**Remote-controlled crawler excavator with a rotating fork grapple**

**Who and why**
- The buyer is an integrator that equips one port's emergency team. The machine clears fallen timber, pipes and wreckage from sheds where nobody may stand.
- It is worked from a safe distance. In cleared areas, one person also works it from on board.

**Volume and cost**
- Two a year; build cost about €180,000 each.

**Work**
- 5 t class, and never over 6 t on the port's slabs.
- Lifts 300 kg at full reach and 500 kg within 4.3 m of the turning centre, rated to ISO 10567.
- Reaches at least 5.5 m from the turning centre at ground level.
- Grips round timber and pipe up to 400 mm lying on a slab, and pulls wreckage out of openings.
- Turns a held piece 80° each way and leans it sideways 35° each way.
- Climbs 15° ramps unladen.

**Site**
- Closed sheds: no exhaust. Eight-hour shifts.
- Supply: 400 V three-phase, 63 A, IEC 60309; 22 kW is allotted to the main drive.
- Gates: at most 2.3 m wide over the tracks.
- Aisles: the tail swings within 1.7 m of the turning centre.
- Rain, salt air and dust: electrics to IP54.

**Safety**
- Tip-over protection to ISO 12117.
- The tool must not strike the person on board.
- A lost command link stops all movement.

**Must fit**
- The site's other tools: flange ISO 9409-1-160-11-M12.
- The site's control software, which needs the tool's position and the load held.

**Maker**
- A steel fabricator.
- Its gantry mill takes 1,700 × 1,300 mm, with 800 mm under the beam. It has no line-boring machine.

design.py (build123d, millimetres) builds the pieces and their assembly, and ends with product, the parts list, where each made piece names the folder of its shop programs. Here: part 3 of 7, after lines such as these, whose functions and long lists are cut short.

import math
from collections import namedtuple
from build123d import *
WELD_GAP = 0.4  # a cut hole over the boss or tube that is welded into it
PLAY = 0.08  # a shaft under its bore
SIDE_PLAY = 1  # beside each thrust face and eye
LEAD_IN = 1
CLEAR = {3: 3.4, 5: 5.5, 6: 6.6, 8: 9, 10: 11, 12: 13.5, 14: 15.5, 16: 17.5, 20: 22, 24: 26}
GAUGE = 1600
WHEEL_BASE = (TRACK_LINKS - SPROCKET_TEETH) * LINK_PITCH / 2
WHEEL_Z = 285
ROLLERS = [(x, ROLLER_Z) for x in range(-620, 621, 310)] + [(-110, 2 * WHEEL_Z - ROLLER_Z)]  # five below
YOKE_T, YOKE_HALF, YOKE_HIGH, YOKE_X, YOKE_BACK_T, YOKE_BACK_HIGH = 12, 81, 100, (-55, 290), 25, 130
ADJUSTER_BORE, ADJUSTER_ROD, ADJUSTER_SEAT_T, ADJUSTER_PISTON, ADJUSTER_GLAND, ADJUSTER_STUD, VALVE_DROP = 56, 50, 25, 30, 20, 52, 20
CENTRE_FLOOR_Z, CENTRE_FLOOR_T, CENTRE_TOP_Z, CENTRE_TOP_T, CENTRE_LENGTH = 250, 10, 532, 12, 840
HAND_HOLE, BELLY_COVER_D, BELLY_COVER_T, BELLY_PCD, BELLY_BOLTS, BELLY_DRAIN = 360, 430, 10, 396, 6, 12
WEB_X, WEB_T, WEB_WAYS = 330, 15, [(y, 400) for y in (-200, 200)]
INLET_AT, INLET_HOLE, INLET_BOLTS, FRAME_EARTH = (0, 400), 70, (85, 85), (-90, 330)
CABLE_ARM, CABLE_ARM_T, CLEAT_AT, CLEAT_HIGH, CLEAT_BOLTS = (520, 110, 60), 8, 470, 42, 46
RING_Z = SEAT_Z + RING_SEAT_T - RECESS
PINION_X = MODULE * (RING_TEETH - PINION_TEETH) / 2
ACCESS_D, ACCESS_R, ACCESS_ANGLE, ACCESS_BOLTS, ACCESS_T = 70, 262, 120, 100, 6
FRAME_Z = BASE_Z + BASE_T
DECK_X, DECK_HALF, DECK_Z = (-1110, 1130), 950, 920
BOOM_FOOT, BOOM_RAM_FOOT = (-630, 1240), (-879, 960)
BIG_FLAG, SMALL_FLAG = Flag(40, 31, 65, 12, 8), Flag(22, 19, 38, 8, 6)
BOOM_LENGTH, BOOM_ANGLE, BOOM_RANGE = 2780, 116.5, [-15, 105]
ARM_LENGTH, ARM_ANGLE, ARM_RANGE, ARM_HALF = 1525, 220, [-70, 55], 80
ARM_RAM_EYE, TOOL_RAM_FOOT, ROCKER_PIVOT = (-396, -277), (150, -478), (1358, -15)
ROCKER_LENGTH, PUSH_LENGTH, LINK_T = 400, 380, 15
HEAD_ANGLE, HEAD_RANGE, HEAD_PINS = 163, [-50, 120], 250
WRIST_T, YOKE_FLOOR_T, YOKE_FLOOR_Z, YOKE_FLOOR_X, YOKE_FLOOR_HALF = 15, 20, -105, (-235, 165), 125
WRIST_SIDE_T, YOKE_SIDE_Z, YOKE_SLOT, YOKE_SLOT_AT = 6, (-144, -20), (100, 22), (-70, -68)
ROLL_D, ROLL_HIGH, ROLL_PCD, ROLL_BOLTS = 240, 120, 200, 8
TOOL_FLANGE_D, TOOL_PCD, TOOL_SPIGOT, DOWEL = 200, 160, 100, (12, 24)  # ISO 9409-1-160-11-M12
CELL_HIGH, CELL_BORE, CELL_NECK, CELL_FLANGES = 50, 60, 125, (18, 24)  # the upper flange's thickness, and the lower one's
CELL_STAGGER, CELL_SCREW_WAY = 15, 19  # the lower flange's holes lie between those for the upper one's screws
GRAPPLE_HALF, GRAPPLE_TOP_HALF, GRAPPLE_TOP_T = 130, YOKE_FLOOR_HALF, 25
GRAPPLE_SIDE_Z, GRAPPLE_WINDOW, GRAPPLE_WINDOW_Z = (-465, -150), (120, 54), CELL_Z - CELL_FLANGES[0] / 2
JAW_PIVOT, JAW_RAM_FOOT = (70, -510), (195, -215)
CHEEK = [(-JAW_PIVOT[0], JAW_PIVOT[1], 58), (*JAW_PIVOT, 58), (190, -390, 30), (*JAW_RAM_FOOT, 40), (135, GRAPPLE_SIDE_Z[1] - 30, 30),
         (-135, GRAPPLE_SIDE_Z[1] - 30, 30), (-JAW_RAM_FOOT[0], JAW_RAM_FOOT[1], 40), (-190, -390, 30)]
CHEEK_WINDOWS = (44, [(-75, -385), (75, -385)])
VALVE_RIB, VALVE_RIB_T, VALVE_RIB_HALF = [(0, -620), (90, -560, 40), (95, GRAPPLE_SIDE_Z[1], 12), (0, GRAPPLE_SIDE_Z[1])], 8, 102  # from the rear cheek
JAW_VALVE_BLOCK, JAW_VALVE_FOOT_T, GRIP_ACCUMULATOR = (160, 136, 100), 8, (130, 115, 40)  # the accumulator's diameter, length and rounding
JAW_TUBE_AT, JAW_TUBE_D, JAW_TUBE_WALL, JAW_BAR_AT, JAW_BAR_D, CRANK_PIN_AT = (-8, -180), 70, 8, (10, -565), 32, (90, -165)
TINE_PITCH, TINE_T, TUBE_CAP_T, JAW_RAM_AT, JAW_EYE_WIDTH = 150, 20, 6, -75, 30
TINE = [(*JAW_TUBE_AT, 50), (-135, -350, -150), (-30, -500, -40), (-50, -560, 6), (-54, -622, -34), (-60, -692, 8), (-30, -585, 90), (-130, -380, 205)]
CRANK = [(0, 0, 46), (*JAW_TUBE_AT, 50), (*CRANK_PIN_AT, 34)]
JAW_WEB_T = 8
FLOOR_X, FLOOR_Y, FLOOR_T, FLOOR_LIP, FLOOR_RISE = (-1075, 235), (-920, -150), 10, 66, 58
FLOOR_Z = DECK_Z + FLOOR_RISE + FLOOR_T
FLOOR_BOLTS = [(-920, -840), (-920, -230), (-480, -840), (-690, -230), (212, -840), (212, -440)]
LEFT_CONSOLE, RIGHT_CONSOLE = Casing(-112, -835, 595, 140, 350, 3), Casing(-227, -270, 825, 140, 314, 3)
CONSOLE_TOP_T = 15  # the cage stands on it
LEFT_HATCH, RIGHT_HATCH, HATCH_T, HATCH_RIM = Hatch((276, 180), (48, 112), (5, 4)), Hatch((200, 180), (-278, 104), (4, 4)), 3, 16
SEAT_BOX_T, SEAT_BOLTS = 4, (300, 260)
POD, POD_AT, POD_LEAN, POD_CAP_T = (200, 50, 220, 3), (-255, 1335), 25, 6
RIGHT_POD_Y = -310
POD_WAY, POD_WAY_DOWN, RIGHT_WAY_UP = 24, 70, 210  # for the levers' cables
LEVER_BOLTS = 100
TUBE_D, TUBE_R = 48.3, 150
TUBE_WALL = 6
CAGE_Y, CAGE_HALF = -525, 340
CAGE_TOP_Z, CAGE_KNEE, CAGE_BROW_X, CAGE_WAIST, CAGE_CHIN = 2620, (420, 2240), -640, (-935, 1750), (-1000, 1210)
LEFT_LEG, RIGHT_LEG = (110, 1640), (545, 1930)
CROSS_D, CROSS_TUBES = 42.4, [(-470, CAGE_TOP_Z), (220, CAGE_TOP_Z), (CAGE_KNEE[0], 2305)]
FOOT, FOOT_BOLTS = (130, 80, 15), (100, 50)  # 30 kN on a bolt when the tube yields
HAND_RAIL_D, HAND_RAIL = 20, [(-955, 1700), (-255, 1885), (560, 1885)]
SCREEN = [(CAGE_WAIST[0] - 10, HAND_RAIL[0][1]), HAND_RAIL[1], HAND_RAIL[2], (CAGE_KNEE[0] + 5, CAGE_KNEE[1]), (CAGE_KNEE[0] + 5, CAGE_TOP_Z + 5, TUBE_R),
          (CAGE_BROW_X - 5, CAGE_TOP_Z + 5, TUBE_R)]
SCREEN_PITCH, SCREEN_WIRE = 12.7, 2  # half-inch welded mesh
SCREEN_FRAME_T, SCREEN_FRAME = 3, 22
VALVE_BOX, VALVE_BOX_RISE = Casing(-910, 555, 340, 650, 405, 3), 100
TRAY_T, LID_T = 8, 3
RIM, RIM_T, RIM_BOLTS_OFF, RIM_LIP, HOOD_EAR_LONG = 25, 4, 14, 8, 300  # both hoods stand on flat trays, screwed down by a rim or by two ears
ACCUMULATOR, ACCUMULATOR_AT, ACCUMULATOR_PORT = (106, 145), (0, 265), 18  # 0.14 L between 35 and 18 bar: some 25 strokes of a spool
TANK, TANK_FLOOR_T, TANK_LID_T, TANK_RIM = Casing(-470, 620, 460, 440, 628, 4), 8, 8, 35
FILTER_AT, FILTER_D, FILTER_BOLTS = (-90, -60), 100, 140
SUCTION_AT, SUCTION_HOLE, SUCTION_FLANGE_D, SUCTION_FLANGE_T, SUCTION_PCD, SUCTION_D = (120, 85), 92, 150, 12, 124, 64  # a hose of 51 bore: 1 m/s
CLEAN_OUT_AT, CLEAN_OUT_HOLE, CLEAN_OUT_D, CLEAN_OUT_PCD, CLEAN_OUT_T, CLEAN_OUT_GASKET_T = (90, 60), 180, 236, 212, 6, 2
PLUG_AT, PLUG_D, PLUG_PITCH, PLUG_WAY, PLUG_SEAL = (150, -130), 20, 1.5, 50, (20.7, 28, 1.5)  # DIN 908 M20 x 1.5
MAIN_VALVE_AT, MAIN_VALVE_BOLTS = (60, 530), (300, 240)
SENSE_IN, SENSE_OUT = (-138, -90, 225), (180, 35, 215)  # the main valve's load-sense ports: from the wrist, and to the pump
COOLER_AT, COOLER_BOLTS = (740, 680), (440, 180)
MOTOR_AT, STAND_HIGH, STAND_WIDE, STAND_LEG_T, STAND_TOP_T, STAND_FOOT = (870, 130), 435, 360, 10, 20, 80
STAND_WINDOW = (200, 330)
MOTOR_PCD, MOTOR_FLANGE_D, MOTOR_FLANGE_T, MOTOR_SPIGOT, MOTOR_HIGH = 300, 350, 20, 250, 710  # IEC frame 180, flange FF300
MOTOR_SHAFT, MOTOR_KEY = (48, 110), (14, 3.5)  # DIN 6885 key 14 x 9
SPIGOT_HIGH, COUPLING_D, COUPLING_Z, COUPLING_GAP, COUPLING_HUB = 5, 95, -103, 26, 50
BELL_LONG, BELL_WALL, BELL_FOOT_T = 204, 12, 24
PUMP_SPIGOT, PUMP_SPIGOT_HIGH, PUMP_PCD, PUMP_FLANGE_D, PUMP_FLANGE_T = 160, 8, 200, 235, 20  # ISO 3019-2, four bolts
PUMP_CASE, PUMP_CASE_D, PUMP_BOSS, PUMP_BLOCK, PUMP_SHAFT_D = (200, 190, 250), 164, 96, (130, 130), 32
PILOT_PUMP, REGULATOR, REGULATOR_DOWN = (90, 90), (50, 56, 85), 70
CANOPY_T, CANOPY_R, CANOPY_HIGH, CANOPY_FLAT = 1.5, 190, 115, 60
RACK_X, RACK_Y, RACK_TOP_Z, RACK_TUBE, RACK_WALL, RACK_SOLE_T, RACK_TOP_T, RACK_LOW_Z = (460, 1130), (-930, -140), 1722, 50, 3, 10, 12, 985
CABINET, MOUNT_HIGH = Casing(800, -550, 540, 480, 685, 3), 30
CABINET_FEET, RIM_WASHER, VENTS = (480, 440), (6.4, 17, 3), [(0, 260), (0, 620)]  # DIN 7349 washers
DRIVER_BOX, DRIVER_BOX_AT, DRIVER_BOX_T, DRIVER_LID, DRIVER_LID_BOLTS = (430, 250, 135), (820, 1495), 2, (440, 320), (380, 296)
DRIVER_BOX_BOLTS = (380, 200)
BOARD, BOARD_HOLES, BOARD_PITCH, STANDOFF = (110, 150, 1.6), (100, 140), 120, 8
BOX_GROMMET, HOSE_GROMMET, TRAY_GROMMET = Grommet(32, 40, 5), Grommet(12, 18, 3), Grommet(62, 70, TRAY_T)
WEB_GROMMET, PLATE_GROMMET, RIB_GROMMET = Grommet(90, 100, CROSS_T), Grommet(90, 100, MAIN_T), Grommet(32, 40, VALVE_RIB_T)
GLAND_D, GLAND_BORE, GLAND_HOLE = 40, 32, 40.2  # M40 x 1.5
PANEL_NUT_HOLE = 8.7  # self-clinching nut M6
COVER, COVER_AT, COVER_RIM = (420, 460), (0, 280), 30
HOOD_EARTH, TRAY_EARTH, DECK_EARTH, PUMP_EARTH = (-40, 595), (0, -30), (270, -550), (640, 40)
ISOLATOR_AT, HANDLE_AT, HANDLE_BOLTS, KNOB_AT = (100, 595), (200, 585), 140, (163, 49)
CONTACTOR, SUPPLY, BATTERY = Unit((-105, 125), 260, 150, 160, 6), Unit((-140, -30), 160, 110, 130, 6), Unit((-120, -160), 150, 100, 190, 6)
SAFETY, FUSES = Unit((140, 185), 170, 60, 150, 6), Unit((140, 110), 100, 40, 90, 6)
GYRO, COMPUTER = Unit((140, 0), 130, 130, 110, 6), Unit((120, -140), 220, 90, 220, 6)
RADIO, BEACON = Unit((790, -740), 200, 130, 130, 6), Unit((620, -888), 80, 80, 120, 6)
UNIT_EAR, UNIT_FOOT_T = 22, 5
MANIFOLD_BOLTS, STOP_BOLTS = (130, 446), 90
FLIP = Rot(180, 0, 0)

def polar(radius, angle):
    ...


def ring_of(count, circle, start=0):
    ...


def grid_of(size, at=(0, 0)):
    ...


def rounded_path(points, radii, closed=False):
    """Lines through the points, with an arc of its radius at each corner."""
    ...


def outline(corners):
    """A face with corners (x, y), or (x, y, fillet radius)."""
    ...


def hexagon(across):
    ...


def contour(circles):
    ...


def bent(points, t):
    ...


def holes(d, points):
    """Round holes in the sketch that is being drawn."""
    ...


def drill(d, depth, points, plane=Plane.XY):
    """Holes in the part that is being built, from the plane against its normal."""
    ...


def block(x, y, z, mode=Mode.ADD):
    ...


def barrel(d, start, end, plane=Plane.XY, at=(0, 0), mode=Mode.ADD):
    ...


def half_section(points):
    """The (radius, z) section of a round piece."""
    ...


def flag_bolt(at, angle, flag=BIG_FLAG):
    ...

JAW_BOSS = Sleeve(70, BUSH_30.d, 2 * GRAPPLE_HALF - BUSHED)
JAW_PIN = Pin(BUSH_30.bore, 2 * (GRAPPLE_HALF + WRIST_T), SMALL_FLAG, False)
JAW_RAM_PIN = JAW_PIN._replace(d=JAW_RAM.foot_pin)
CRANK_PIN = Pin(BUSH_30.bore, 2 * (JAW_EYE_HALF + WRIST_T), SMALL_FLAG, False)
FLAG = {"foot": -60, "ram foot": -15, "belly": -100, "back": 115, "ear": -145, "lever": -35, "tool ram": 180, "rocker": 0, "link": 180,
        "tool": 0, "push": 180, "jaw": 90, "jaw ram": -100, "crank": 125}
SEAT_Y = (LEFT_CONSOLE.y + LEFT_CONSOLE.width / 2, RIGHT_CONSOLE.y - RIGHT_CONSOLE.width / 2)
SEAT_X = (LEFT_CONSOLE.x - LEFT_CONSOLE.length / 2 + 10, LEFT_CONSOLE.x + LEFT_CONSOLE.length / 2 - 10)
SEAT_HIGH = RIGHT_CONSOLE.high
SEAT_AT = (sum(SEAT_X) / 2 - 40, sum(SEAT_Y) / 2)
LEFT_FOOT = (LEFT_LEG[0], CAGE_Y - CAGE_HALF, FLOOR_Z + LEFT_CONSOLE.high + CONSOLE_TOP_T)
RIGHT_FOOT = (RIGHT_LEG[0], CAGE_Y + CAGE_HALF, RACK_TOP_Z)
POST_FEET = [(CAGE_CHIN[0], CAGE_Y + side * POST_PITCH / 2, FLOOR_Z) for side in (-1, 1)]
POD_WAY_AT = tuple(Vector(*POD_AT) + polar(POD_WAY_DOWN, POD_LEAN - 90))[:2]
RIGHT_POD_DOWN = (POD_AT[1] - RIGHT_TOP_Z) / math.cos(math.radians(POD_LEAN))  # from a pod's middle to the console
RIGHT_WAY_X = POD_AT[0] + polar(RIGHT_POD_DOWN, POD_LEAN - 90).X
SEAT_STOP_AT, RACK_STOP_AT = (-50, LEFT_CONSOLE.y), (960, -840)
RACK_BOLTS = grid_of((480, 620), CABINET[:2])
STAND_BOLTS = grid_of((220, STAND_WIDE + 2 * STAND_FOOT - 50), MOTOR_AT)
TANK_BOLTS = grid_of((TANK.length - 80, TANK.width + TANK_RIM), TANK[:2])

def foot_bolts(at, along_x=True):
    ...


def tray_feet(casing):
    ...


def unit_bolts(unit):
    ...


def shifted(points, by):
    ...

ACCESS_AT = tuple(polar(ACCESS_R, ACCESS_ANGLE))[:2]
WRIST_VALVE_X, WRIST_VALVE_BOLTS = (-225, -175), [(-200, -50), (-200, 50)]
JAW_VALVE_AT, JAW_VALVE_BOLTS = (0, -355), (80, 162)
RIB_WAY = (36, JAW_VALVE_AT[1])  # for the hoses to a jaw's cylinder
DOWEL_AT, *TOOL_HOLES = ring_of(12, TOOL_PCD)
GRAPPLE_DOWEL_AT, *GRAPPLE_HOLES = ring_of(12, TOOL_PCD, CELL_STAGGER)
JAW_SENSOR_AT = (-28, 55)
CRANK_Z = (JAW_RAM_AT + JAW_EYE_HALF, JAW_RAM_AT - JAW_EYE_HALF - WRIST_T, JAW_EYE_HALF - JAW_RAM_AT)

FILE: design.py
def make_yoke_floor():
    """With the tool stalled at the reliefs (24.5 kN m at its pin) it sees 205 MPa, and the outer roll bolts 43 kN of their 60 kN preload."""
    with BuildPart() as part:
        with BuildSketch():
            with Locations((sum(YOKE_FLOOR_X) / 2, 0)):
                Rectangle(YOKE_FLOOR_X[1] - YOKE_FLOOR_X[0], 2 * YOKE_FLOOR_HALF)
            holes(CLEAR[12], ring_of(ROLL_BOLTS, ROLL_PCD, 22.5))
            holes(CLEAR[8], WRIST_VALVE_BOLTS)
            holes(60, [(0, 0)])
        extrude(amount=YOKE_FLOOR_T)
    return part.part


def make_wrist_valve():
    """Three proportional valves with their flow compensators, and the jaws' pressure sensor, on one block."""
    with BuildPart() as part:
        block(WRIST_VALVE_X, (-70, 70), (0, 70))
        for y in (-46, 0, 46):
            for z in ((70, 115), (118, 160)):
                barrel(40, *z, at=(sum(WRIST_VALVE_X) / 2, y))
            barrel(18, 70, 168, at=(sum(WRIST_VALVE_X) / 2, y))
        barrel(22, WRIST_VALVE_X[0] - 40, WRIST_VALVE_X[0], Plane.YZ, JAW_SENSOR_AT)
        drill(8, 16, [(x, -y) for x, y in WRIST_VALVE_BOLTS], Plane((0, 0, 0), (1, 0, 0), (0, 0, -1)))
    return part.part


def make_roll_housing():
    with BuildPart() as part:
        revolve(half_section([(0, 0), (ROLL_D / 2, 0), (ROLL_D / 2, -28), (ROLL_D / 2 - 8, -32), (ROLL_D / 2 - 8, -68), (ROLL_D / 2, -72), (ROLL_D / 2, -98),
                              (55.05, -98), (55.05, -80), (85, -80), (85, -20), (0, -20)]), Axis.Z)
        drill(12, 26, ring_of(ROLL_BOLTS, ROLL_PCD, 22.5))
    return part.part


def make_roll_shaft():
    """The vane rotor and the tool flange, ISO 9409-1-160-11-M12."""
    with BuildPart() as part:
        barrel(169, -79.5, -20.5)
        barrel(110, -100, -79)
        barrel(TOOL_FLANGE_D, -ROLL_HIGH, -98.5)
        under = Plane((0, 0, -ROLL_HIGH), (1, 0, 0), (0, 0, -1))
        drill(TOOL_SPIGOT, 8, [(0, 0)], under)
        drill(12, 21.5, TOOL_HOLES, under)
        drill(DOWEL[0], DOWEL[1] / 2, [DOWEL_AT], under)
    return part.part


def make_load_cell():
    """Two flanges with the gauged neck between them. No bolt bridges the neck; one carries 37 kN at the reliefs."""
    upper, lower = CELL_FLANGES
    with BuildPart() as part:
        barrel(TOOL_FLANGE_D, -upper, 0)
        barrel(CELL_NECK, -CELL_HIGH, 0)
        barrel(TOOL_FLANGE_D, -CELL_HIGH, lower - CELL_HIGH)
        barrel(TOOL_SPIGOT - PLAY / 2, 0, 6)
        chamfer([part.edges().filter_by(GeomType.CIRCLE).sort_by(Axis.Z)[-1]], LEAD_IN / 2)
        barrel(CELL_BORE, -CELL_HIGH, 6, mode=Mode.SUBTRACT)
        barrel(TOOL_SPIGOT, -CELL_HIGH, 8 - CELL_HIGH, mode=Mode.SUBTRACT)  # the standard's recess, for the tool's spigot
        drill(CLEAR[12], upper, TOOL_HOLES)
        drill(CELL_SCREW_WAY, lower, TOOL_HOLES, Plane.XY.offset(lower - CELL_HIGH))
        drill(12, lower, GRAPPLE_HOLES, Plane.XY.offset(lower - CELL_HIGH))
        for at, z in ((DOWEL_AT, 0), (GRAPPLE_DOWEL_AT, DOWEL[1] / 2 + 2 - CELL_HIGH)):
            drill(DOWEL[0] + 0.05, DOWEL[1] / 2 + 2, [at], Plane.XY.offset(z))
    return part.part


def make_grapple_top():
    with BuildPart() as part:
        with BuildSketch():
            Rectangle(2 * GRAPPLE_HALF, 2 * GRAPPLE_TOP_HALF)
            holes(TOOL_SPIGOT, [(0, 0)])
            holes(CLEAR[12], GRAPPLE_HOLES)
            holes(DOWEL[0], [GRAPPLE_DOWEL_AT])
        extrude(amount=GRAPPLE_TOP_T)
    return part.part


def make_grapple_cheek():
    pins = [(JAW_PIVOT, FLAG["jaw"]), (JAW_RAM_FOOT, FLAG["jaw ram"])]
    with BuildPart() as part:
        with BuildSketch():
            add(contour(CHEEK))
            for side in (-1, 1):
                for pin, (x, y) in ((JAW_PIN, JAW_PIVOT), (JAW_RAM_PIN, JAW_RAM_FOOT)):
                    holes(pin.d, [(side * x, y)])
                holes(8, [(side * x, y) for x, y in (flag_bolt(*pin, SMALL_FLAG) for pin in pins)])
            holes(8, grid_of(JAW_VALVE_BOLTS, JAW_VALVE_AT))
            holes(*CHEEK_WINDOWS)
        extrude(amount=WRIST_T)
    return part.part


def make_grapple_side():
    """With the cheeks it boxes in the roll actuator and the load cell, whose plug is behind the window."""
    with BuildPart() as part:
        with BuildSketch():
            with Locations((0, sum(GRAPPLE_SIDE_Z) / 2)):
                Rectangle(2 * GRAPPLE_HALF, GRAPPLE_SIDE_Z[1] - GRAPPLE_SIDE_Z[0])
            with Locations((0, GRAPPLE_WINDOW_Z)):
                RectangleRounded(*GRAPPLE_WINDOW, 15, mode=Mode.SUBTRACT)
        extrude(amount=WRIST_SIDE_T)
    return part.part


def make_valve_rib():
    """One stands on each side of the jaws' valve and takes the knocks."""
    with BuildPart() as part:
        with BuildSketch():
            add(outline(VALVE_RIB))
            holes(RIB_GROMMET.hole, [RIB_WAY])
        extrude(amount=VALVE_RIB_T)
    return part.part


def make_jaw_valve():
    """Flow divider and holding valves for the two jaws, with the accumulator that keeps the grip as a load settles."""
    (wide, high, deep), (d, length, rounding) = JAW_VALVE_BLOCK, GRIP_ACCUMULATOR
    with BuildPart() as part:
        with BuildSketch():
            RectangleRounded(wide, JAW_VALVE_BOLTS[1] + 24, 8)
            holes(CLEAR[8], grid_of(JAW_VALVE_BOLTS))
        extrude(amount=JAW_VALVE_FOOT_T)
        with BuildSketch():
            RectangleRounded(wide, high, 8)
        extrude(amount=deep)
        revolve(half_section([(0, deep), (d / 2, deep), (d / 2, deep + length, rounding), (0, deep + length)]), Axis.Z)
    return part.part


def make_jaw_web():
    """It ties the cranks together between the boss and the tube."""
    near, far = JAW_BOSS.d / 2 + SIDE_PLAY, math.floor(Vector(*JAW_TUBE_AT).length - JAW_TUBE_D / 2)
    with BuildPart() as part:
        with BuildSketch():
            with Locations((near, CRANK_Z[0] + WRIST_T)):
                Rectangle(far - near, CRANK_Z[2] - CRANK_Z[0] - WRIST_T, align=Align.MIN)
            with Locations((far + JAW_TUBE_D / 2, 0)):  # the middle tine passes
                Rectangle(2 * (TINE[0][2] + SIDE_PLAY), TINE_T + SIDE_PLAY, mode=Mode.SUBTRACT)
        extrude(amount=JAW_WEB_T)
    return part.part


def make_crank():
    with BuildPart() as part:
        with BuildSketch():
            add(contour(CRANK))
            holes(JAW_BOSS.d + WELD_GAP, [(0, 0)])
            holes(JAW_TUBE_D + WELD_GAP, [JAW_TUBE_AT])
            holes(CRANK_PIN.d, [CRANK_PIN_AT])
            holes(8, [flag_bolt(CRANK_PIN_AT, FLAG["crank"], SMALL_FLAG)])
        extrude(amount=WRIST_T)
    return part.part


def make_tine():
    with BuildPart() as part:
        with BuildSketch():
            add(contour(TINE))
            holes(JAW_TUBE_D + WELD_GAP, [JAW_TUBE_AT])
            holes(JAW_BAR_D + WELD_GAP, [JAW_BAR_AT])
        extrude(amount=TINE_T)
    return part.part


JAW_WIDTH = 2 * TINE_PITCH + TINE_T + 16


def make_round_stock(d, length, wall=0):
    with BuildPart() as part:
        with BuildSketch():
            Circle(d / 2)
            if wall:
                holes(d - 2 * wall, [(0, 0)])
        extrude(amount=length)
    return part.part


def make_tube_cap():
    return make_round_stock(JAW_TUBE_D - 2 * JAW_TUBE_WALL - WELD_GAP, TUBE_CAP_T)


# ======== Casings: two equal walls, each bent once, make a box

def make_wall(casing, side_holes=(), end_holes=(), window=None, end_window=None):
    """The side at -y and the end at +x. Holes are (diameter, [(along, up), ...])."""
    x, y = casing.length / 2, casing.width / 2
    with BuildPart() as part:
        extrude(bent([(x, y - casing.t), (x, -y), (-x, -y)], casing.t), casing.high)
        for d, points in side_holes:
            drill(d, casing.t, points, Plane.XZ.offset(y))
        for d, points in end_holes:
            drill(d, casing.t, points, Plane.YZ.offset(x))
        for plane, opening in ((Plane.XZ.offset(y), window), (Plane.YZ.offset(x), end_window)):
            if opening:
                a, b, c, d = grid_of(*opening)
                extrude(plane * outline([(*corner, 12) for corner in (a, c, d, b)]), -casing.t, mode=Mode.SUBTRACT)
    return part.part


def make_lid(casing, t, openings=(), rim=0):
    with BuildPart() as part:
        with BuildSketch():
            RectangleRounded(casing.length, casing.width + 2 * rim, 4)
            for d, points in openings:
                holes(d, points)
        extrude(amount=t)
    return part.part


# ======== Operator's station

def hatch_bolts(hatch):
    (across, up), (wide, high) = hatch.bolts, [side - HATCH_RIM - 4 for side in hatch.size]
    return shifted([(wide * (i / (across - 1) - 0.5), high * (j / (up - 1) - 0.5)) for i in range(across) for j in range(up)
                    if i in (0, across - 1) or j in (0, up - 1)], hatch.at)

def make_floor():
    front, rear = FLOOR_X
    with BuildPart() as part:
        extrude(Plane.XZ.offset(-FLOOR_Y[1]) * bent([(front, -FLOOR_LIP), (front, 0), (rear, 0)], FLOOR_T), FLOOR_Y[1] - FLOOR_Y[0])
        drill(CLEAR[12], FLOOR_T, FLOOR_BOLTS)
        drill(10, FLOOR_T, [p for at in POST_FEET for p in foot_bolts(at, False)])
        with BuildSketch():  # for the seat's bolts and the levers' cables
            with Locations(SEAT_AT):
                RectangleRounded(SEAT_BOLTS[0] + 60, SEAT_BOLTS[1] + 60, 20)
        extrude(amount=-FLOOR_T, mode=Mode.SUBTRACT)
    return part.part


LEFT_WAY, RIGHT_WAY = (POD_WAY_AT[0] - LEFT_CONSOLE.x, POD_WAY_AT[1] - FLOOR_Z), (RIGHT_WAY_X - RIGHT_CONSOLE.x, RIGHT_WAY_UP)


def make_console_wall(console, hatch, cable_way):
    window = ([side - 3 * HATCH_RIM for side in hatch.size], hatch.at)
    return make_wall(console, side_holes=[(PANEL_NUT_HOLE, hatch_bolts(hatch)), (HOSE_GROMMET.hole, [cable_way])], window=window)


def make_right_console_wall():
    return make_console_wall(RIGHT_CONSOLE, RIGHT_HATCH, RIGHT_WAY)


def make_left_console_wall():
    return make_console_wall(LEFT_CONSOLE, LEFT_HATCH, LEFT_WAY)


def make_right_console_top():
    return make_lid(RIGHT_CONSOLE, LID_T, [(HOSE_GROMMET.hole, [(RIGHT_WAY[0], RIGHT_POD_Y - RIGHT_CONSOLE.y)])])


def make_left_console_top():
    feet = shifted(foot_bolts(LEFT_FOOT), (-LEFT_CONSOLE.x, -LEFT_CONSOLE.y))
    stop = [(SEAT_STOP_AT[0] - LEFT_CONSOLE.x + side * STOP_BOLTS / 2, 0) for side in (-1, 1)]
    return make_lid(LEFT_CONSOLE, CONSOLE_TOP_T, [(10, feet), (6, stop)])


def make_hatch(hatch):
    with BuildPart() as part:
        with BuildSketch():
            with Locations(hatch.at):
                RectangleRounded(*hatch.size, 6)
            holes(CLEAR[6], hatch_bolts(hatch))
        extrude(amount=HATCH_T)
    return part.part


def make_seat_box():
    front, rear = SEAT_X
    with BuildPart() as part:
        extrude(Plane.XZ.offset(-SEAT_Y[1]) * bent([(front, 0), (front, SEAT_HIGH), (rear, SEAT_HIGH), (rear, 0)], SEAT_BOX_T), SEAT_Y[1] - SEAT_Y[0])
        drill(CLEAR[8], SEAT_BOX_T, grid_of(SEAT_BOLTS, SEAT_AT), Plane.XY.offset(SEAT_HIGH))
    return part.part


def make_seat():
    """The belt is drawn rolled up, with its buckle on the other side."""
    with BuildPart() as part:
        block((-190, 190), (-160, 160), (0, 20))
        extrude(Plane.XZ * outline([(-255, 20, 20), (280, 20, 20), (335, 390, 30), (250, 400, 35), (190, 95, 40), (-255, 105, 45)]), 200, both=True)
        fillet([e for e in part.edges() if abs(abs(e.center().Y) - 200) < 0.01], 18)
        barrel(64, 170, 236, Plane.XZ, (190, 88))
        block((170, 205), (170, 222), (60, 150))
        drill(8, 18, grid_of(SEAT_BOLTS), Plane((0, 0, 0), (1, 0, 0), (0, 0, -1)))
    return part.part


def make_box_tube(wide, deep, length, wall):
    with BuildPart() as part:
        with BuildSketch():
            RectangleRounded(wide, deep, 2 * wall)
            RectangleRounded(wide - 2 * wall, deep - 2 * wall, wall, mode=Mode.SUBTRACT)
        extrude(amount=length)
    return part.part


def make_lever_pod():
    with BuildPart() as part:
        add(make_box_tube(*POD))
        drill(POD_WAY, POD[3], [(0, 0)], Plane((0, POD[1] / 2, POD[2] / 2 - POD_WAY_DOWN), z_dir=(0, 1, 0)))
    return part.part


def make_right_lever_pod():
    """It is mitred to stand on the console, so that the hand stays inside the cage."""
    wide, deep, length, wall = POD
    rise = wide / 2 * math.tan(math.radians(POD_LEAN))
    with BuildPart() as part:
        with Locations((0, 0, -rise)):
            add(make_box_tube(wide, deep, rise + RIGHT_POD_DOWN + length / 2, wall))
        split(bisect_by=Plane.XY.rotated((0, POD_LEAN, 0)))
    return part.part


def make_pod_cap():
    with BuildPart() as part:
        with BuildSketch():
            RectangleRounded(*POD[:2], 2 * POD[3])
            holes(6, ring_of(2, LEVER_BOLTS))
            holes(36, [(0, 0)])
        extrude(amount=POD_CAP_T)
    return part.part


def make_lever():
    """An electric joystick with its rubber boot and short grip. Rollers under the thumb work the tracks and the wrist."""
    with BuildPart() as part:
        with BuildSketch():
            RectangleRounded(LEVER_BOLTS + 20, 44, 10)
            holes(CLEAR[6], ring_of(2, LEVER_BOLTS))
        extrude(amount=UNIT_FOOT_T)
        revolve(half_section([(0, -90), (17, -90), (17, 0), (21, 0), (21, 20), (14, 30), (17, 38), (7, 55), (7, 70), (16, 80, 8), (18, 130, 12), (0, 130)]), Axis.Z)
        barrel(12, -9, 9, Plane.XZ, (0, 128))
    return part.part


def make_stop_button():
    with BuildPart() as part:
        with BuildSketch():
            RectangleRounded(STOP_BOLTS + 16, 40, 6)
            holes(CLEAR[6], ring_of(2, STOP_BOLTS))
        extrude(amount=UNIT_FOOT_T)
        with BuildSketch():
            RectangleRounded(68, 68, 5)
        extrude(amount=53)
    return part.part


def make_stop_head():
    with BuildPart() as part:
        revolve(half_section([(0, 53), (14, 53), (14, 64), (9, 64), (9, 73), (20, 73), (20, 92, 9), (0, 92)]), Axis.Z)
    return part.part


def hoop_points(side):
    """The centre line of one half of the cage, from its rear foot to the middle of the chin."""
    foot, leg = (LEFT_FOOT, LEFT_LEG) if side < 0 else (RIGHT_FOOT, RIGHT_LEG)
    y = CAGE_Y + side * CAGE_HALF
    corners = [(leg[0], foot[2] + FOOT[2]), leg, CAGE_KNEE, (CAGE_KNEE[0], CAGE_TOP_Z), (CAGE_BROW_X, CAGE_TOP_Z), CAGE_WAIST, CAGE_CHIN]
    return [(x, y, z) for x, z in corners] + [(CAGE_CHIN[0], CAGE_Y, CAGE_CHIN[1])]


def make_bent_tube(points, d, wall=0):
    path = rounded_path(points, [TUBE_R] * len(points))
    with BuildPart() as part:
        with BuildSketch(Plane(points[0], z_dir=Vector(*points[1]) - Vector(*points[0]))):
            Circle(d / 2)
            if wall:
                holes(d - 2 * wall, [(0, 0)])
        sweep(path=path)
    return part.part


def make_hoop(side):
    return make_bent_tube(hoop_points(side), TUBE_D, TUBE_WALL)


def make_hand_rail():
    return make_bent_tube([(x, 0, z) for x, z in HAND_RAIL], HAND_RAIL_D)


POST_HIGH = CAGE_CHIN[1] - FLOOR_Z - FOOT[2]


def make_notched_tube(length, both_ends):
    """A tube along x, notched to sit on hoops that run along z through its ends."""
    with BuildPart() as part:
        with BuildSketch(Plane.YZ.offset(15 * both_ends)):
            Circle(CROSS_D / 2)
            holes(CROSS_D - 2 * TUBE_WALL, [(0, 0)])
        extrude(amount=length - 15 - 15 * both_ends)
        drill(TUBE_D, 2 * CROSS_D, [(length, 0)] + [(0, 0)] * both_ends, Plane.XY.offset(CROSS_D))
    return part.part


def make_cage_foot():
    with BuildPart() as part:
        with BuildSketch():
            RectangleRounded(*FOOT[:2], 10)
            holes(CLEAR[10], grid_of(FOOT_BOLTS))
            holes(10, [(0, 0)])  # drain
        extrude(amount=FOOT[2])
    return part.part


def make_screen_frame():
    with BuildPart() as part:
        with BuildSketch():
            add(outline(SCREEN))
            offset(amount=-SCREEN_FRAME, kind=Kind.INTERSECTION, mode=Mode.SUBTRACT)
        extrude(amount=SCREEN_FRAME_T)
    return part.part


def make_screen():
    """Upright and level wires, cut to the frame. They keep the operator's hands from the boom."""
    panel, wires = offset(outline(SCREEN), -SCREEN_FRAME / 4, kind=Kind.INTERSECTION), []
    box = panel.bounding_box()
    for across, along, wide in (((1, 0, 0), (0, 1, 0), box.size.X), ((0, 1, 0), (1, 0, 0), box.size.Y)):
        with BuildPart() as layer:
            with BuildSketch(Plane(box.center(), across, along)):
                with Locations((0, SCREEN_WIRE / 2)), GridLocations(SCREEN_PITCH, 0, int(wide / SCREEN_PITCH), 1):
                    Circle(SCREEN_WIRE / 2)
            extrude(amount=box.diagonal / 2, both=True)
            extrude(panel, 2 * SCREEN_WIRE, both=True, mode=Mode.INTERSECT)
        wires += layer.solids()
    return Part(wires)


# ======== Power unit

HOSE_WAYS = [(45, -272), (-45, -272)]  # for the feed, the return and the cables; for the spools' hoses

HOOD_SCREWS = grid_of((HOOD_EAR_LONG - 80, VALVE_BOX.width + 2 * RIM_BOLTS_OFF))


def make_valve_box_wall():
    return make_wall(VALVE_BOX)


def make_hood_ear():
    with BuildPart() as part:
        with BuildSketch():
            with Locations((0, (VALVE_BOX.width + RIM) / 2)):
                Rectangle(HOOD_EAR_LONG, RIM)
            holes(CLEAR[6], [p for p in HOOD_SCREWS if p[1] > 0])
        extrude(amount=RIM_T)
    return part.part


def make_valve_tray():
    return make_lid(VALVE_BOX, TRAY_T, [(CLEAR[12], tray_feet(VALVE_BOX)), (8, grid_of(MANIFOLD_BOLTS)), (TRAY_GROMMET.hole, HOSE_WAYS), (6, HOOD_SCREWS)], RIM)


def make_pilot_manifold():
    """Twelve proportional pressure valves behind a lock valve, which its spring shuts, and a pressure sensor. A check valve keeps the accumulator's oil."""
    with BuildPart() as part:
        block((-80, 80), (-232, 232), (0, 10))
        block((-70, 70), (-210, 210), (0, 110))
        barrel(36, 110, 180, at=(0, -140))
        barrel(22, 110, 160, at=(0, 140))
        for at in [(x, y) for x in (-25, 25) for y in range(-175, 176, 70)]:
            barrel(44, 110, 175, at=at)
            barrel(20, 175, 190, at=at)
        block((-40, 40), (210, ACCUMULATOR_AT[1] + 30), (10, 110))
        drill(ACCUMULATOR_PORT, 14, [ACCUMULATOR_AT], Plane.XY.offset(110))
        drill(CLEAR[8], 10, grid_of(MANIFOLD_BOLTS), Plane.XY.offset(10))
    return part.part


def make_accumulator():
    r, high = ACCUMULATOR[0] / 2, ACCUMULATOR[1]
    with BuildPart() as part:
        barrel(ACCUMULATOR_PORT, -12, 0)
        extrude(hexagon(32), 20)
        revolve(half_section([(0, 20), (r, 20, 36), (r, high - 12, 36), (14, high - 12), (14, high), (0, high)]), Axis.Z)
    return part.part


def make_tank_wall():
    return make_wall(TANK)


def make_tank_rear_wall():
    return make_wall(TANK, end_holes=[(SUCTION_HOLE, [SUCTION_AT])])


def make_tank_floor():
    return make_lid(TANK, TANK_FLOOR_T, [(CLEAR[10], shifted(TANK_BOLTS, (-TANK.x, -TANK.y))), (PLUG_D, [PLUG_AT])], TANK_RIM)


CLEAN_OUT_BOLTS, SUCTION_BOLTS = ring_of(6, CLEAN_OUT_PCD), ring_of(4, SUCTION_PCD, 45)


def make_tank_lid():
    bolts = shifted(ring_of(2, FILTER_BOLTS, 90), FILTER_AT) + shifted(CLEAN_OUT_BOLTS, CLEAN_OUT_AT)
    return make_lid(TANK, TANK_LID_T, [(FILTER_D + 1, [FILTER_AT]), (CLEAN_OUT_HOLE, [CLEAN_OUT_AT]), (8, bolts)], TANK_RIM)


def make_round_plate(d, t, *openings):
    with BuildPart() as part:
        with BuildSketch():
            Circle(d / 2)
            for size, points in openings:
                holes(size, points)
        extrude(amount=t)
    return part.part


def make_suction_flange():
    return make_round_plate(SUCTION_FLANGE_D, SUCTION_FLANGE_T, (SUCTION_HOLE, [(0, 0)]), (8, SUCTION_BOLTS))


def make_clean_out_cover():
    return make_round_plate(CLEAN_OUT_D, CLEAN_OUT_T, (CLEAR[8], CLEAN_OUT_BOLTS))


def make_clean_out_gasket():
    return make_round_plate(CLEAN_OUT_D, CLEAN_OUT_GASKET_T, (CLEAN_OUT_HOLE, [(0, 0)]), (CLEAR[8], CLEAN_OUT_BOLTS))


def make_plug_seal():
    return make_round_plate(*PLUG_SEAL[1:], (PLUG_SEAL[0], [(0, 0)]))


def make_drain_plug():
    with BuildPart() as part:
        barrel(PLUG_D, -14, 0)
        barrel(25, 0, 4)
        extrude(Pos(0, 0, 4) * hexagon(10), -7.5, mode=Mode.SUBTRACT)
    return part.part


def make_suction_filter():
    """A strainer that lies in the oil just over the tank's floor, with a shut-off valve and the hose's spigot."""
    with BuildPart() as part:
        add(make_round_plate(SUCTION_FLANGE_D, 10, (CLEAR[8], SUCTION_BOLTS)))
        barrel(SUCTION_HOLE - 2, -300, 70)
        barrel(SUCTION_D, 70, 110)
        barrel(20, -62, 0, Plane.XZ, (0, 45))
        block((-9, 9), (58, 64), (35, 150))
        barrel(51, -290, 110, mode=Mode.SUBTRACT)
    return part.part


def make_return_filter():
    """A tank-top filter head with its element hanging in the oil."""
    with BuildPart() as part:
        with BuildSketch():
            add(contour([(-FILTER_BOLTS / 2, 0, 14), (0, 0, 60), (FILTER_BOLTS / 2, 0, 14), (0, 0, 60)]))
            holes(CLEAR[8], ring_of(2, FILTER_BOLTS))
        extrude(amount=10)
        barrel(FILTER_D, -300, 55)
        barrel(34, 0, 70, Plane.XZ, (0, 32))
    return part.part


def make_main_valve():
    """An inlet section with its pressure sensor, six pilot-operated spools and the wrist's feed. Shuttles pass the highest load pressure on to the pump."""
    with BuildPart() as part:
        block((-170, 170), (-135, 135), (0, 12))
        for k in range(7):
            x = -138 + 46 * k
            block((x - 22, x + 22), (-70, 70), (12, 250))
            barrel(38, 250, 330, at=(x, 0))
            for z in (90, 180):
                barrel(30, -90, 90, Plane.XZ, (x, z))
        block((-150, 150), (-60, 60), (12, 240))
        barrel(22, 150, 200, Plane.YZ, (-35, 45))
        barrel(22, 150, SENSE_OUT[0], Plane.YZ, SENSE_OUT[1:])
        barrel(22, 0, -SENSE_IN[1], Plane.XZ, SENSE_IN[::2])
        drill(CLEAR[10], 12, grid_of(MAIN_VALVE_BOLTS), Plane.XY.offset(12))
    return part.part


def make_cooler():
    with BuildPart() as part:
        block((-240, 240), (-110, 110), (0, 8))
        block((-230, 230), (-10, 70), (8, 480))
        for z in range(60, 440, 30):  # air slots in the core's face
            block((-190, 190), (60, 70), (z, z + 14), Mode.SUBTRACT)
        barrel(400, 10, 70, Plane.XZ, (0, 250))
        barrel(130, 70, 150, Plane.XZ, (0, 250))
        drill(CLEAR[10], 8, grid_of(COOLER_BOLTS), Plane.XY.offset(8))
    return part.part


def make_stand_leg():
    y = STAND_WIDE / 2
    with BuildPart() as part:
        extrude(Plane.YZ * bent([(y + STAND_FOOT, 0), (y - STAND_LEG_T, 0), (y - STAND_LEG_T, STAND_HIGH)], STAND_LEG_T), STAND_WIDE / 2 - 10, both=True)
        drill(CLEAR[12], STAND_LEG_T, [p for p in shifted(STAND_BOLTS, (-MOTOR_AT[0], -MOTOR_AT[1])) if p[1] > 0], Plane.XY.offset(STAND_LEG_T))
        with BuildSketch(Plane.XZ.offset(-y)):  # for the pump's hoses
            with Locations((0, STAND_HIGH / 2)):
                RectangleRounded(*STAND_WINDOW, 50)
        extrude(amount=STAND_LEG_T, mode=Mode.SUBTRACT)
    return part.part


def make_stand_top():
    with BuildPart() as part:
        with BuildSketch():
            RectangleRounded(STAND_WIDE, STAND_WIDE + 20, 15)
            holes(MOTOR_SPIGOT + 1, [(0, 0)])
            holes(16, ring_of(4, MOTOR_PCD, 45))
        extrude(amount=STAND_TOP_T)
    return part.part


PUMP_FACE = MOTOR_FLANGE_T - BELL_LONG  # the pump set's z starts on the stand
PUMP_END = PUMP_FACE - PUMP_CASE[2]
PUMP_PORTS_Z = TANK_FLOOR_T + SUCTION_AT[1] - STAND_HIGH - STAND_TOP_T  # level with the tank's outlet
PUMP_BLOCK_Z = PUMP_FACE - 40
PUMP_BOLTS = ring_of(4, PUMP_PCD, 45)


def make_bell_housing():
    """It passes through the stand's top. Its recess centres the motor, and its bore the pump."""
    r, foot_r, recess, foot = MOTOR_SPIGOT / 2, PUMP_FLANGE_D / 2, MOTOR_FLANGE_T - SPIGOT_HIGH - 1, PUMP_FACE + BELL_FOOT_T
    with BuildPart() as part:
        revolve(half_section([(PUMP_SPIGOT / 2, PUMP_FACE), (foot_r, PUMP_FACE), (r, -STAND_TOP_T), (r, 0), (MOTOR_FLANGE_D / 2, 0), (MOTOR_FLANGE_D / 2, MOTOR_FLANGE_T),
                              (r, MOTOR_FLANGE_T), (r, recess), (r - BELL_WALL, recess), (foot_r - BELL_WALL + 4, foot), (PUMP_SPIGOT / 2, foot)]), Axis.Z)
        drill(CLEAR[16], MOTOR_FLANGE_T, ring_of(4, MOTOR_PCD, 45), Plane.XY.offset(MOTOR_FLANGE_T))
        drill(16, BELL_FOOT_T, PUMP_BOLTS, Plane.XY.offset(foot))
    return part.part


def make_pump():
    """The piston pump's case with its load-sensing regulator, and the pilot pump on its through drive, which shares its suction."""
    x, y, boss, under = PUMP_CASE[0] / 2, PUMP_CASE[1] / 2, PUMP_BOSS / 2, PUMP_FACE - PUMP_FLANGE_T
    with BuildPart() as part:
        barrel(PUMP_SPIGOT - PLAY / 2, PUMP_FACE, PUMP_FACE + PUMP_SPIGOT_HIGH)
        barrel(PUMP_FLANGE_D, under, PUMP_FACE)
        barrel(PUMP_CASE_D, PUMP_END, under)
        block((-x, x), (-boss, boss), (PUMP_END, under))
        block((-boss, boss), (-y, y), (PUMP_END, under))
        with Locations((-x - REGULATOR[0] / 2, 0, PUMP_FACE - REGULATOR_DOWN)):
            Box(*REGULATOR)
        barrel(SUCTION_D + 6, -x - 30, 0, Plane.YZ, (0, PUMP_PORTS_Z))
        barrel(PILOT_PUMP[0], PUMP_END - PILOT_PUMP[1], PUMP_END)
        barrel(PUMP_BLOCK[0] + 2, PUMP_BLOCK_Z - PUMP_BLOCK[1] - 0.5, PUMP_BLOCK_Z + 0.5, mode=Mode.SUBTRACT)
        barrel(PUMP_SHAFT_D + 0.1, PUMP_END - PILOT_PUMP[1] + 10, PUMP_FACE + PUMP_SPIGOT_HIGH, mode=Mode.SUBTRACT)
        drill(CLEAR[16], PUMP_FLANGE_T, PUMP_BOLTS, Plane.XY.offset(PUMP_FACE))
    return part.part


def coupling_claws(count, start):
    """Sectors of 30 degrees between the coupling's hubs."""
    with BuildSketch(mode=Mode.PRIVATE) as claws:
        for k in range(count):
            add(outline([(0, 0), *[tuple(polar(COUPLING_D, start + 360 * k / count + side * 15))[:2] for side in (-1, 1)]]))
        Circle(COUPLING_D / 2, mode=Mode.INTERSECT)
        holes(MOTOR_SHAFT[0] + 12, [(0, 0)])
    return claws.sketch


def make_coupling_hub():
    """The motor's half of the jaw coupling, keyed to its shaft."""
    face, d = COUPLING_Z + COUPLING_GAP / 2, MOTOR_SHAFT[0]
    with BuildPart() as part:
        barrel(COUPLING_D, face, face + COUPLING_HUB)
        extrude(Pos(0, 0, face) * coupling_claws(3, 0), 2 - COUPLING_GAP)
        barrel(d, face, face + COUPLING_HUB, mode=Mode.SUBTRACT)
        block((0, d / 2 + MOTOR_KEY[1] + 0.3), (-MOTOR_KEY[0] / 2, MOTOR_KEY[0] / 2), (face, face + COUPLING_HUB), Mode.SUBTRACT)
    return part.part


def make_coupling_spider():
    with BuildPart() as part:
        with BuildSketch(Plane.XY.offset(COUPLING_Z)):
            Circle(COUPLING_D / 2)
            add(coupling_claws(6, 0), mode=Mode.SUBTRACT)
            holes(MOTOR_SHAFT[0] - 2, [(0, 0)])
        extrude(amount=COUPLING_GAP / 2, both=True)
    return part.part


def make_pump_rotor():
    """The pump's half of the coupling, the shaft and the block with its nine piston bores."""
    face = COUPLING_Z - COUPLING_GAP / 2
    with BuildPart() as part:
        barrel(COUPLING_D, face - COUPLING_HUB, face)
        extrude(Pos(0, 0, face) * coupling_claws(3, 60), COUPLING_GAP - 2)
        barrel(PUMP_SHAFT_D, PUMP_END - PILOT_PUMP[1] + 11, face)
        barrel(PUMP_BLOCK[0], PUMP_BLOCK_Z - PUMP_BLOCK[1], PUMP_BLOCK_Z)
        drill(22, 80, ring_of(9, 80), Plane.XY.offset(PUMP_BLOCK_Z))
    return part.part


def make_motor_rotor():
    """The keyed shaft with its squirrel cage and cooling fan."""
    d, length = MOTOR_SHAFT
    with BuildPart() as part:
        barrel(d, -length, 0)
        block((0, d / 2 + MOTOR_KEY[1]), (-MOTOR_KEY[0] / 2, MOTOR_KEY[0] / 2), (5 - length, -5))
        barrel(55, 0, 580)
        barrel(168, 100.5, 459.5)
        with BuildSketch(Plane.XY.offset(515)):
            with PolarLocations(85, 7):
                Rectangle(130, 4)
        extrude(amount=60)
    return part.part


def make_motor():
    with BuildPart() as part:
        barrel(MOTOR_FLANGE_D, 0, MOTOR_FLANGE_T)
        barrel(MOTOR_SPIGOT - PLAY / 2, -SPIGOT_HIGH, 0)
        barrel(240, 0, 120)
        with BuildSketch(Plane.XY.offset(120)):
            Circle(150)
            with PolarLocations(160, 24, 7.5):
                Rectangle(30, 8)
        extrude(amount=360)
        barrel(340, 480, 600)
        barrel(60, 600, MOTOR_HIGH)
        block((-190, 0), (-18, 18), (400, 470))
        barrel(170, 100, 460, mode=Mode.SUBTRACT)
        barrel(55.1, -SPIGOT_HIGH, 500, mode=Mode.SUBTRACT)
        barrel(325, 500, 590, mode=Mode.SUBTRACT)
        drill(CLEAR[16], MOTOR_FLANGE_T, ring_of(4, MOTOR_PCD, 45), Plane.XY.offset(MOTOR_FLANGE_T))
        drill(12, 26, [(0, 0)], Plane.XY.offset(MOTOR_HIGH))
    return part.part


def make_terminal_box():
    with BuildPart() as part:
        block((-310, -190), (-90, 90), (390, 570))
        fillet(part.edges().filter_by(Axis.X), 15)
    return part.part


def canopy_profile(grow=0):
    """The canopy's inner face, from its flat crown down to its rim."""
    return [(CANOPY_FLAT + (CANOPY_R - CANOPY_FLAT + grow) * math.sin(math.radians(a)), CANOPY_HIGH - (CANOPY_HIGH + grow) * math.cos(math.radians(a)))
            for a in range(0, 81, 5)]


def make_canopy():
    inner, outer = canopy_profile(), canopy_profile(CANOPY_T)
    with BuildPart() as part:
        with BuildSketch(Plane.XZ):
            with BuildLine():
                Polyline(inner[0], (CLEAR[12] / 2, 0), (CLEAR[12] / 2, -CANOPY_T), outer[0])
                Spline(*outer)
                Line(outer[-1], inner[-1])
                Spline(*inner)
            make_face()
        revolve(axis=Axis.Z)
    return part.part


# ======== Rack, cabinet and driver box

RACK_POST_HIGH = RACK_TOP_Z - DECK_Z - RACK_SOLE_T - RACK_TOP_T
RACK_RAIL, RACK_TIE = RACK_X[1] - RACK_X[0] - 2 * RACK_TUBE, RACK_Y[1] - RACK_Y[0] - 2 * RACK_TUBE
CABINET_Z, HOOD_RISE = DECK_Z + MOUNT_HIGH, TRAY_T + RIM_WASHER[2] + RIM_T
CABINET_TRAY = CABINET._replace(length=CABINET.length + 2 * RIM, width=CABINET.width + 2 * RIM)
RIM_SCREWS = [(i * (CABINET.length / 2 + RIM_BOLTS_OFF), j * (CABINET.width / 2 + RIM_BOLTS_OFF)) for i in (-1, 0, 1) for j in (-1, 0, 1) if i or j]
CABINET_UNITS = (CONTACTOR, SUPPLY, COMPUTER, GYRO, BATTERY, SAFETY, FUSES)
BOX_ON_WALL = (DRIVER_BOX_AT[0] - CABINET.x, DRIVER_BOX_AT[1] - CABINET_Z - HOOD_RISE)
BOARDS = [(k * BOARD_PITCH, 20) for k in (-1, 0, 1)]
BOX_WAYS = [(x, -90) for x, _ in BOARDS]
GLANDS = [(k * 140, z) for z in (315, 435) for k in (-1, 0, 1)]
HANDLE_FEET = shifted(ring_of(2, HANDLE_BOLTS, 90), HANDLE_AT)
COVER_BOLTS = [(COVER_AT[0] + i * (COVER[0] - COVER_RIM) / 2, COVER_AT[1] + j * (COVER[1] - COVER_RIM) / 2) for i in (-1, 1) for j in (-1, 0, 1)]


def make_rack_sole():
    with BuildPart() as part:
        with BuildSketch():
            with Locations((sum(RACK_X) / 2, sum(RACK_Y) / 2)):
                Rectangle(RACK_X[1] - RACK_X[0], RACK_Y[1] - RACK_Y[0])
            with Locations(CABINET[:2]):
                RectangleRounded(CABINET_TRAY.length + 10, CABINET_TRAY.width + 10, 5, mode=Mode.SUBTRACT)
            holes(CLEAR[10], RACK_BOLTS)
        extrude(amount=RACK_SOLE_T)
    return part.part


def make_rack_top():
    with BuildPart() as part:
        with BuildSketch():
            with Locations((sum(RACK_X) / 2, sum(RACK_Y) / 2)):
                Rectangle(RACK_X[1] - RACK_X[0], RACK_Y[1] - RACK_Y[0])
            holes(10, foot_bolts(RIGHT_FOOT))
            holes(6, shifted(ring_of(2, STOP_BOLTS), RACK_STOP_AT) + shifted(unit_bolts(RADIO), RADIO.at) + shifted(unit_bolts(BEACON), BEACON.at))
        extrude(amount=RACK_TOP_T)
    return part.part


def make_rubber_mount():
    with BuildPart() as part:
        barrel(40, 0, MOUNT_HIGH)
        barrel(8, -10, 0)
        drill(8, 13, [(0, 0)], Plane.XY.offset(MOUNT_HIGH))
    return part.part


def make_grommet(grommet):
    b, r, t = grommet.bore / 2, grommet.hole / 2, grommet.wall
    with BuildPart() as part:
        revolve(half_section([(b, -t - 3), (r, -t - 3), (r + 2, -t), (r, -t), (r, 0), (r + 4, 0), (r + 4, 3), (b, 3)]), Axis.Z)
    return part.part


def make_gasket(gasket):
    """Foam tape, stuck round the underside of a cover."""
    with BuildPart() as part:
        with BuildSketch():
            Rectangle(*gasket.size)
            Rectangle(*[side - 2 * gasket.wide for side in gasket.size], mode=Mode.SUBTRACT)
        extrude(amount=-gasket.t)
    return part.part


def make_cabinet_tray():
    """It shuts the cabinet from below. The 130 W that are lost inside leave through 1.7 m2 of wall, 14 K over the air."""
    units = [p for unit in CABINET_UNITS for p in shifted(unit_bolts(unit), unit.at)]
    return make_lid(CABINET_TRAY, TRAY_T, [(CLEAR[8], grid_of(CABINET_FEET)), (6, units + RIM_SCREWS), (8, [TRAY_EARTH])])


def make_cabinet_rim():
    """The hood is seal-welded to it all round. Its screws stand outside the gasket."""
    with BuildPart() as part:
        add(make_lid(CABINET_TRAY, RIM_T, [(CLEAR[6], RIM_SCREWS)]))
        with BuildSketch():
            RectangleRounded(CABINET.length - 2 * RIM_LIP, CABINET.width - 2 * RIM_LIP, 4)
        extrude(amount=RIM_T, mode=Mode.SUBTRACT)
    return part.part


def make_cabinet_wall():
    return make_wall(CABINET, side_holes=[(PANEL_NUT_HOLE, grid_of(DRIVER_BOX_BOLTS, BOX_ON_WALL)), (BOX_GROMMET.hole, shifted(BOX_WAYS, BOX_ON_WALL))],
                     end_holes=[(INLET_HOLE, [ISOLATOR_AT]), (6, [HOOD_EARTH]),
                                (PANEL_NUT_HOLE, grid_of(INLET_BOLTS, ISOLATOR_AT) + COVER_BOLTS)],
                     end_window=((COVER[0] - 2 * COVER_RIM, COVER[1] - 2 * COVER_RIM), COVER_AT))


def make_cabinet_cover():
    """Battery, starter, supply and computer are reached and changed behind it."""
    with BuildPart() as part:
        with BuildSketch():
            with Locations(COVER_AT):
                RectangleRounded(*COVER, 8)
            holes(CLEAR[6], COVER_BOLTS)
        extrude(amount=LID_T)
    return part.part


def make_cabinet_front():
    return make_wall(CABINET, side_holes=[(GLAND_HOLE, VENTS)], end_holes=[(GLAND_HOLE, GLANDS), (PANEL_NUT_HOLE, HANDLE_FEET)])


def make_cabinet_handle():
    with BuildPart() as part:
        with BuildSketch():
            SlotCenterToCenter(HANDLE_BOLTS, 20, rotation=90)
            holes(CLEAR[6], ring_of(2, HANDLE_BOLTS, 90))
        extrude(amount=UNIT_FOOT_T)
        half = HANDLE_BOLTS / 2 - 14
        extrude(Plane.YZ * outline([(-half, 0), (-half, 42, 20), (half, 42, 20), (half, 0), (half - 12, 0), (half - 12, 30, 8), (12 - half, 30, 8), (12 - half, 0)]), 7, both=True)
    return part.part


def panel_flange():
    """The flange and the terminal end that the inlet and the isolator share."""
    with BuildPart(mode=Mode.PRIVATE) as part:
        with BuildSketch():
            RectangleRounded(110, 110, 12)
            holes(CLEAR[6], grid_of(INLET_BOLTS))
        extrude(amount=UNIT_FOOT_T)
        barrel(INLET_HOLE - 2, -45, 0)
    return part.part


def make_supply_inlet():
    """IEC 60309, 63 A, three phases and earth."""
    with BuildPart() as part:
        add(panel_flange())
        barrel(INLET_HOLE - 2, 0, 90)
        barrel(82, 0, 20)
        drill(61, 66, [(0, 0)], Plane.XY.offset(90))
        for at in ring_of(4, 36.5, 45):
            barrel(8, 24, 72, at=at)
    return part.part


def make_isolator():
    with BuildPart() as part:
        add(panel_flange())
        barrel(76, 0, 22)
        block((-9, 9), (-36, 36), (22, 46))
    return part.part


def make_unit(unit, fins=0, terminals=0):
    """A bought electrical unit on a foot with two ears."""
    with BuildPart() as part:
        with BuildSketch():
            RectangleRounded(unit.length + 2 * UNIT_EAR, 40, 6)
            holes(CLEAR[unit.bolt], unit_bolts(unit))
        extrude(amount=UNIT_FOOT_T)
        with BuildSketch():
            RectangleRounded(unit.length, unit.width, 6)
        extrude(amount=unit.high)
        for k in range(fins):
            x = (k + 0.5 - fins / 2) * (unit.length - 20) / fins
            block((x - 4, x + 4), (-unit.width, unit.width), (unit.high - 15, unit.high), Mode.SUBTRACT)
        for k in range(terminals):
            for side in (-1, 1):
                barrel(14, unit.high, unit.high + 10, at=((k + 0.5 - terminals / 2) * unit.length / terminals, side * (unit.width / 2 - 16)))
    return part.part


def make_radio():
    """It stands in the open, with its aerial and the key that gives command to the seat or to the remote console."""
    with BuildPart() as part:
        add(make_unit(RADIO))
        barrel(22, RADIO.high, RADIO.high + 25, at=(60, 30))
        barrel(8, RADIO.high, RADIO.high + 170, at=(60, 30))
        barrel(30, 0, RADIO.width / 2 + 9, Plane.XZ, (0, RADIO.high / 2))
        block((-1, 1), (-RADIO.width / 2 - 40, 0), (RADIO.high / 2 - 11, RADIO.high / 2 + 11))
    return part.part


def make_beacon():
    """The sounder in its base, under an amber lens."""
    r, base = BEACON.length / 2, 50
    with BuildPart() as part:
        with BuildSketch():
            RectangleRounded(BEACON.length + 2 * UNIT_EAR, 30, 6)
            holes(CLEAR[BEACON.bolt], unit_bolts(BEACON))
        extrude(amount=UNIT_FOOT_T)
        revolve(half_section([(0, 0), (r, 0), (r, base), (r - 4, base), (r - 6, BEACON.high, 20), (0, BEACON.high)]), Axis.Z)
    return part.part


def make_driver_box():
    """A folded pan, open toward z, with a lip along top and bottom for the lid."""
    x, y, deep, t = DRIVER_BOX[0] / 2, DRIVER_BOX[1] / 2, DRIVER_BOX[2], DRIVER_BOX_T
    lip = DRIVER_LID[1] / 2
    with BuildPart() as part:
        extrude(Plane.YZ * bent([(lip, deep - t), (y, deep - t), (y, 0), (-y, 0), (-y, deep - t), (-lip, deep - t)], t), x, both=True)
        floor = Plane.XY.offset(t)
        drill(CLEAR[6], t, grid_of(DRIVER_BOX_BOLTS), floor)
        drill(BOX_GROMMET.hole, t, BOX_WAYS, floor)
        drill(4.2, t, [p for at in BOARDS for p in grid_of(BOARD_HOLES, at)], floor)
        drill(6.4, t, grid_of(DRIVER_LID_BOLTS), Plane.XY.offset(deep))
    return part.part


def make_driver_box_end():
    y, deep, t = DRIVER_BOX[1] / 2 - DRIVER_BOX_T, DRIVER_BOX[2], DRIVER_BOX_T
    with BuildPart() as part:
        extrude(outline([(-y, t, 4), (y, t, 4), (y, deep), (-y, deep)]), t)
    return part.part


def make_driver_lid():
    with BuildPart() as part:
        with BuildSketch():
            RectangleRounded(*DRIVER_LID, 5)
            holes(CLEAR[5], grid_of(DRIVER_LID_BOLTS) + [KNOB_AT])
        extrude(amount=DRIVER_BOX_T)
    return part.part


def make_lid_knob():
    with BuildPart() as part:
        revolve(half_section([(0, 0), (8, 0), (8, 10), (14, 13), (14, 22, 5), (0, 22)]), Axis.Z)
        drill(5, 12, [(0, 0)], Plane((0, 0, 0), z_dir=(0, 0, -1)))
    return part.part


def make_driver_board():
    with BuildPart() as part:
        with BuildSketch():
            Rectangle(*BOARD[:2])
            holes(3.2, grid_of(BOARD_HOLES))
        extrude(amount=BOARD[2])
    return part.part


# ======== Where the links stand

def frame(origin, x_dir, z_dir):
    return Location(Plane(tuple(origin), tuple(x_dir), tuple(z_dir)))


def upright(y, x=0, z=0):
    """A side view: x along the machine, y up, z toward the cage's side."""
    return frame((x, y, z), (1, 0, 0), (0, -1, 0))


def crosswise(x, y=0, z=0):
    """An end view: x across the machine, y up, z toward the rear."""
    return frame((x, y, z), (0, 1, 0), (1, 0, 0))


def spot(at, *point):
    return (at * Pos(*point)).position


def way(at, x=0, y=0, z=0):
    return (spot(at, x, y, z) - at.position).normalized()


def xyz(v):
    return [round(c, 6) + 0 for c in v]


def link(a, b, z_dir=(0, -1, 0)):
    return frame(a, b - a, z_dir)


def meeting(a, reach_a, b, reach_b):
    """Where two links that start at a and b are pinned together."""
    span = (b - a).length
    along = (reach_a ** 2 - reach_b ** 2 + span ** 2) / (2 * span)
    return spot(link(a, b), along, -math.sqrt(reach_a ** 2 - along ** 2))


def both(at, inner, t):
    """A plate on each side of a link: the near one, then the far one."""
    return [at * Pos(0, 0, inner), at * Pos(0, 0, -inner - t)]


def mouths(at, half):
    return [at * Pos(0, 0, half), at * Pos(0, 0, -half) * FLIP]


def centred(at, length):
    return at * Pos(0, 0, -length / 2)


def on(at, points, z=0):
    return [at * Pos(*p, z) for p in points]


def turned(at):
    return [at, at * Rot(0, 0, 180)]


WORLD = Location()
TRACKS = [upright(side * GAUGE / 2) for side in (-1, 1)]
OUTWARD = [WORLD, FLIP]  # turns a track's z away from the machine's middle

DRIVES = [at * Pos(WHEEL_BASE / 2, WHEEL_Z) * out for at, out in zip(TRACKS, OUTWARD)]
IDLERS = [at * Pos(-WHEEL_BASE / 2, WHEEL_Z) for at in TRACKS]
BRIDGES = [crosswise(YOKE_X[1] + YOKE_BACK_T - WHEEL_BASE / 2, side * GAUGE / 2, WHEEL_Z) for side in (-1, 1)]
ADJUSTERS = [at * Rot(0, 0, angle) for at, angle in zip(BRIDGES, (180 + VALVE_DROP, -VALVE_DROP))]
ROLLER_FRAMES = [at * Pos(*p) * out for at, out in zip(TRACKS, OUTWARD) for p in ROLLERS]
REAR_WEB = crosswise(WEB_X + WEB_T / 2)
INLET, CABLE_ARM_FRAME = REAR_WEB * Pos(*INLET_AT), Pos(WEB_X + WEB_T / 2, 0, CENTRE_FLOOR_Z)
CLEAT = CABLE_ARM_FRAME * Pos(CLEAT_AT, 0, CABLE_ARM[2])
BELLY = Pos(0, 0, CENTRE_FLOOR_Z - CENTRE_FLOOR_T - BELLY_COVER_T)
RING, SWIVEL, SLEW_DRIVE = Pos(0, 0, RING_Z), Pos(0, 0, CENTRE_TOP_Z), Pos(PINION_X, 0, FRAME_Z)
ACCESS = Pos(*ACCESS_AT, FRAME_Z) * Rot(0, 0, ACCESS_ANGLE + 90)
SIDE_VIEW = upright(0)
BOOM = SIDE_VIEW * Pos(*BOOM_FOOT) * Rot(0, 0, BOOM_ANGLE)
ARM = BOOM * Pos(BOOM_LENGTH, 0) * Rot(0, 0, ARM_ANGLE - BOOM_ANGLE)
HEAD = ARM * Pos(ARM_LENGTH, 0) * Rot(0, 0, HEAD_ANGLE - ARM_ANGLE)
KNUCKLE = meeting(spot(ARM, *ROCKER_PIVOT), ROCKER_LENGTH, spot(HEAD, HEAD_PINS, 0), PUSH_LENGTH)
ROCKER, PUSH = link(spot(ARM, *ROCKER_PIVOT), KNUCKLE), link(KNUCKLE, spot(HEAD, HEAD_PINS, 0))
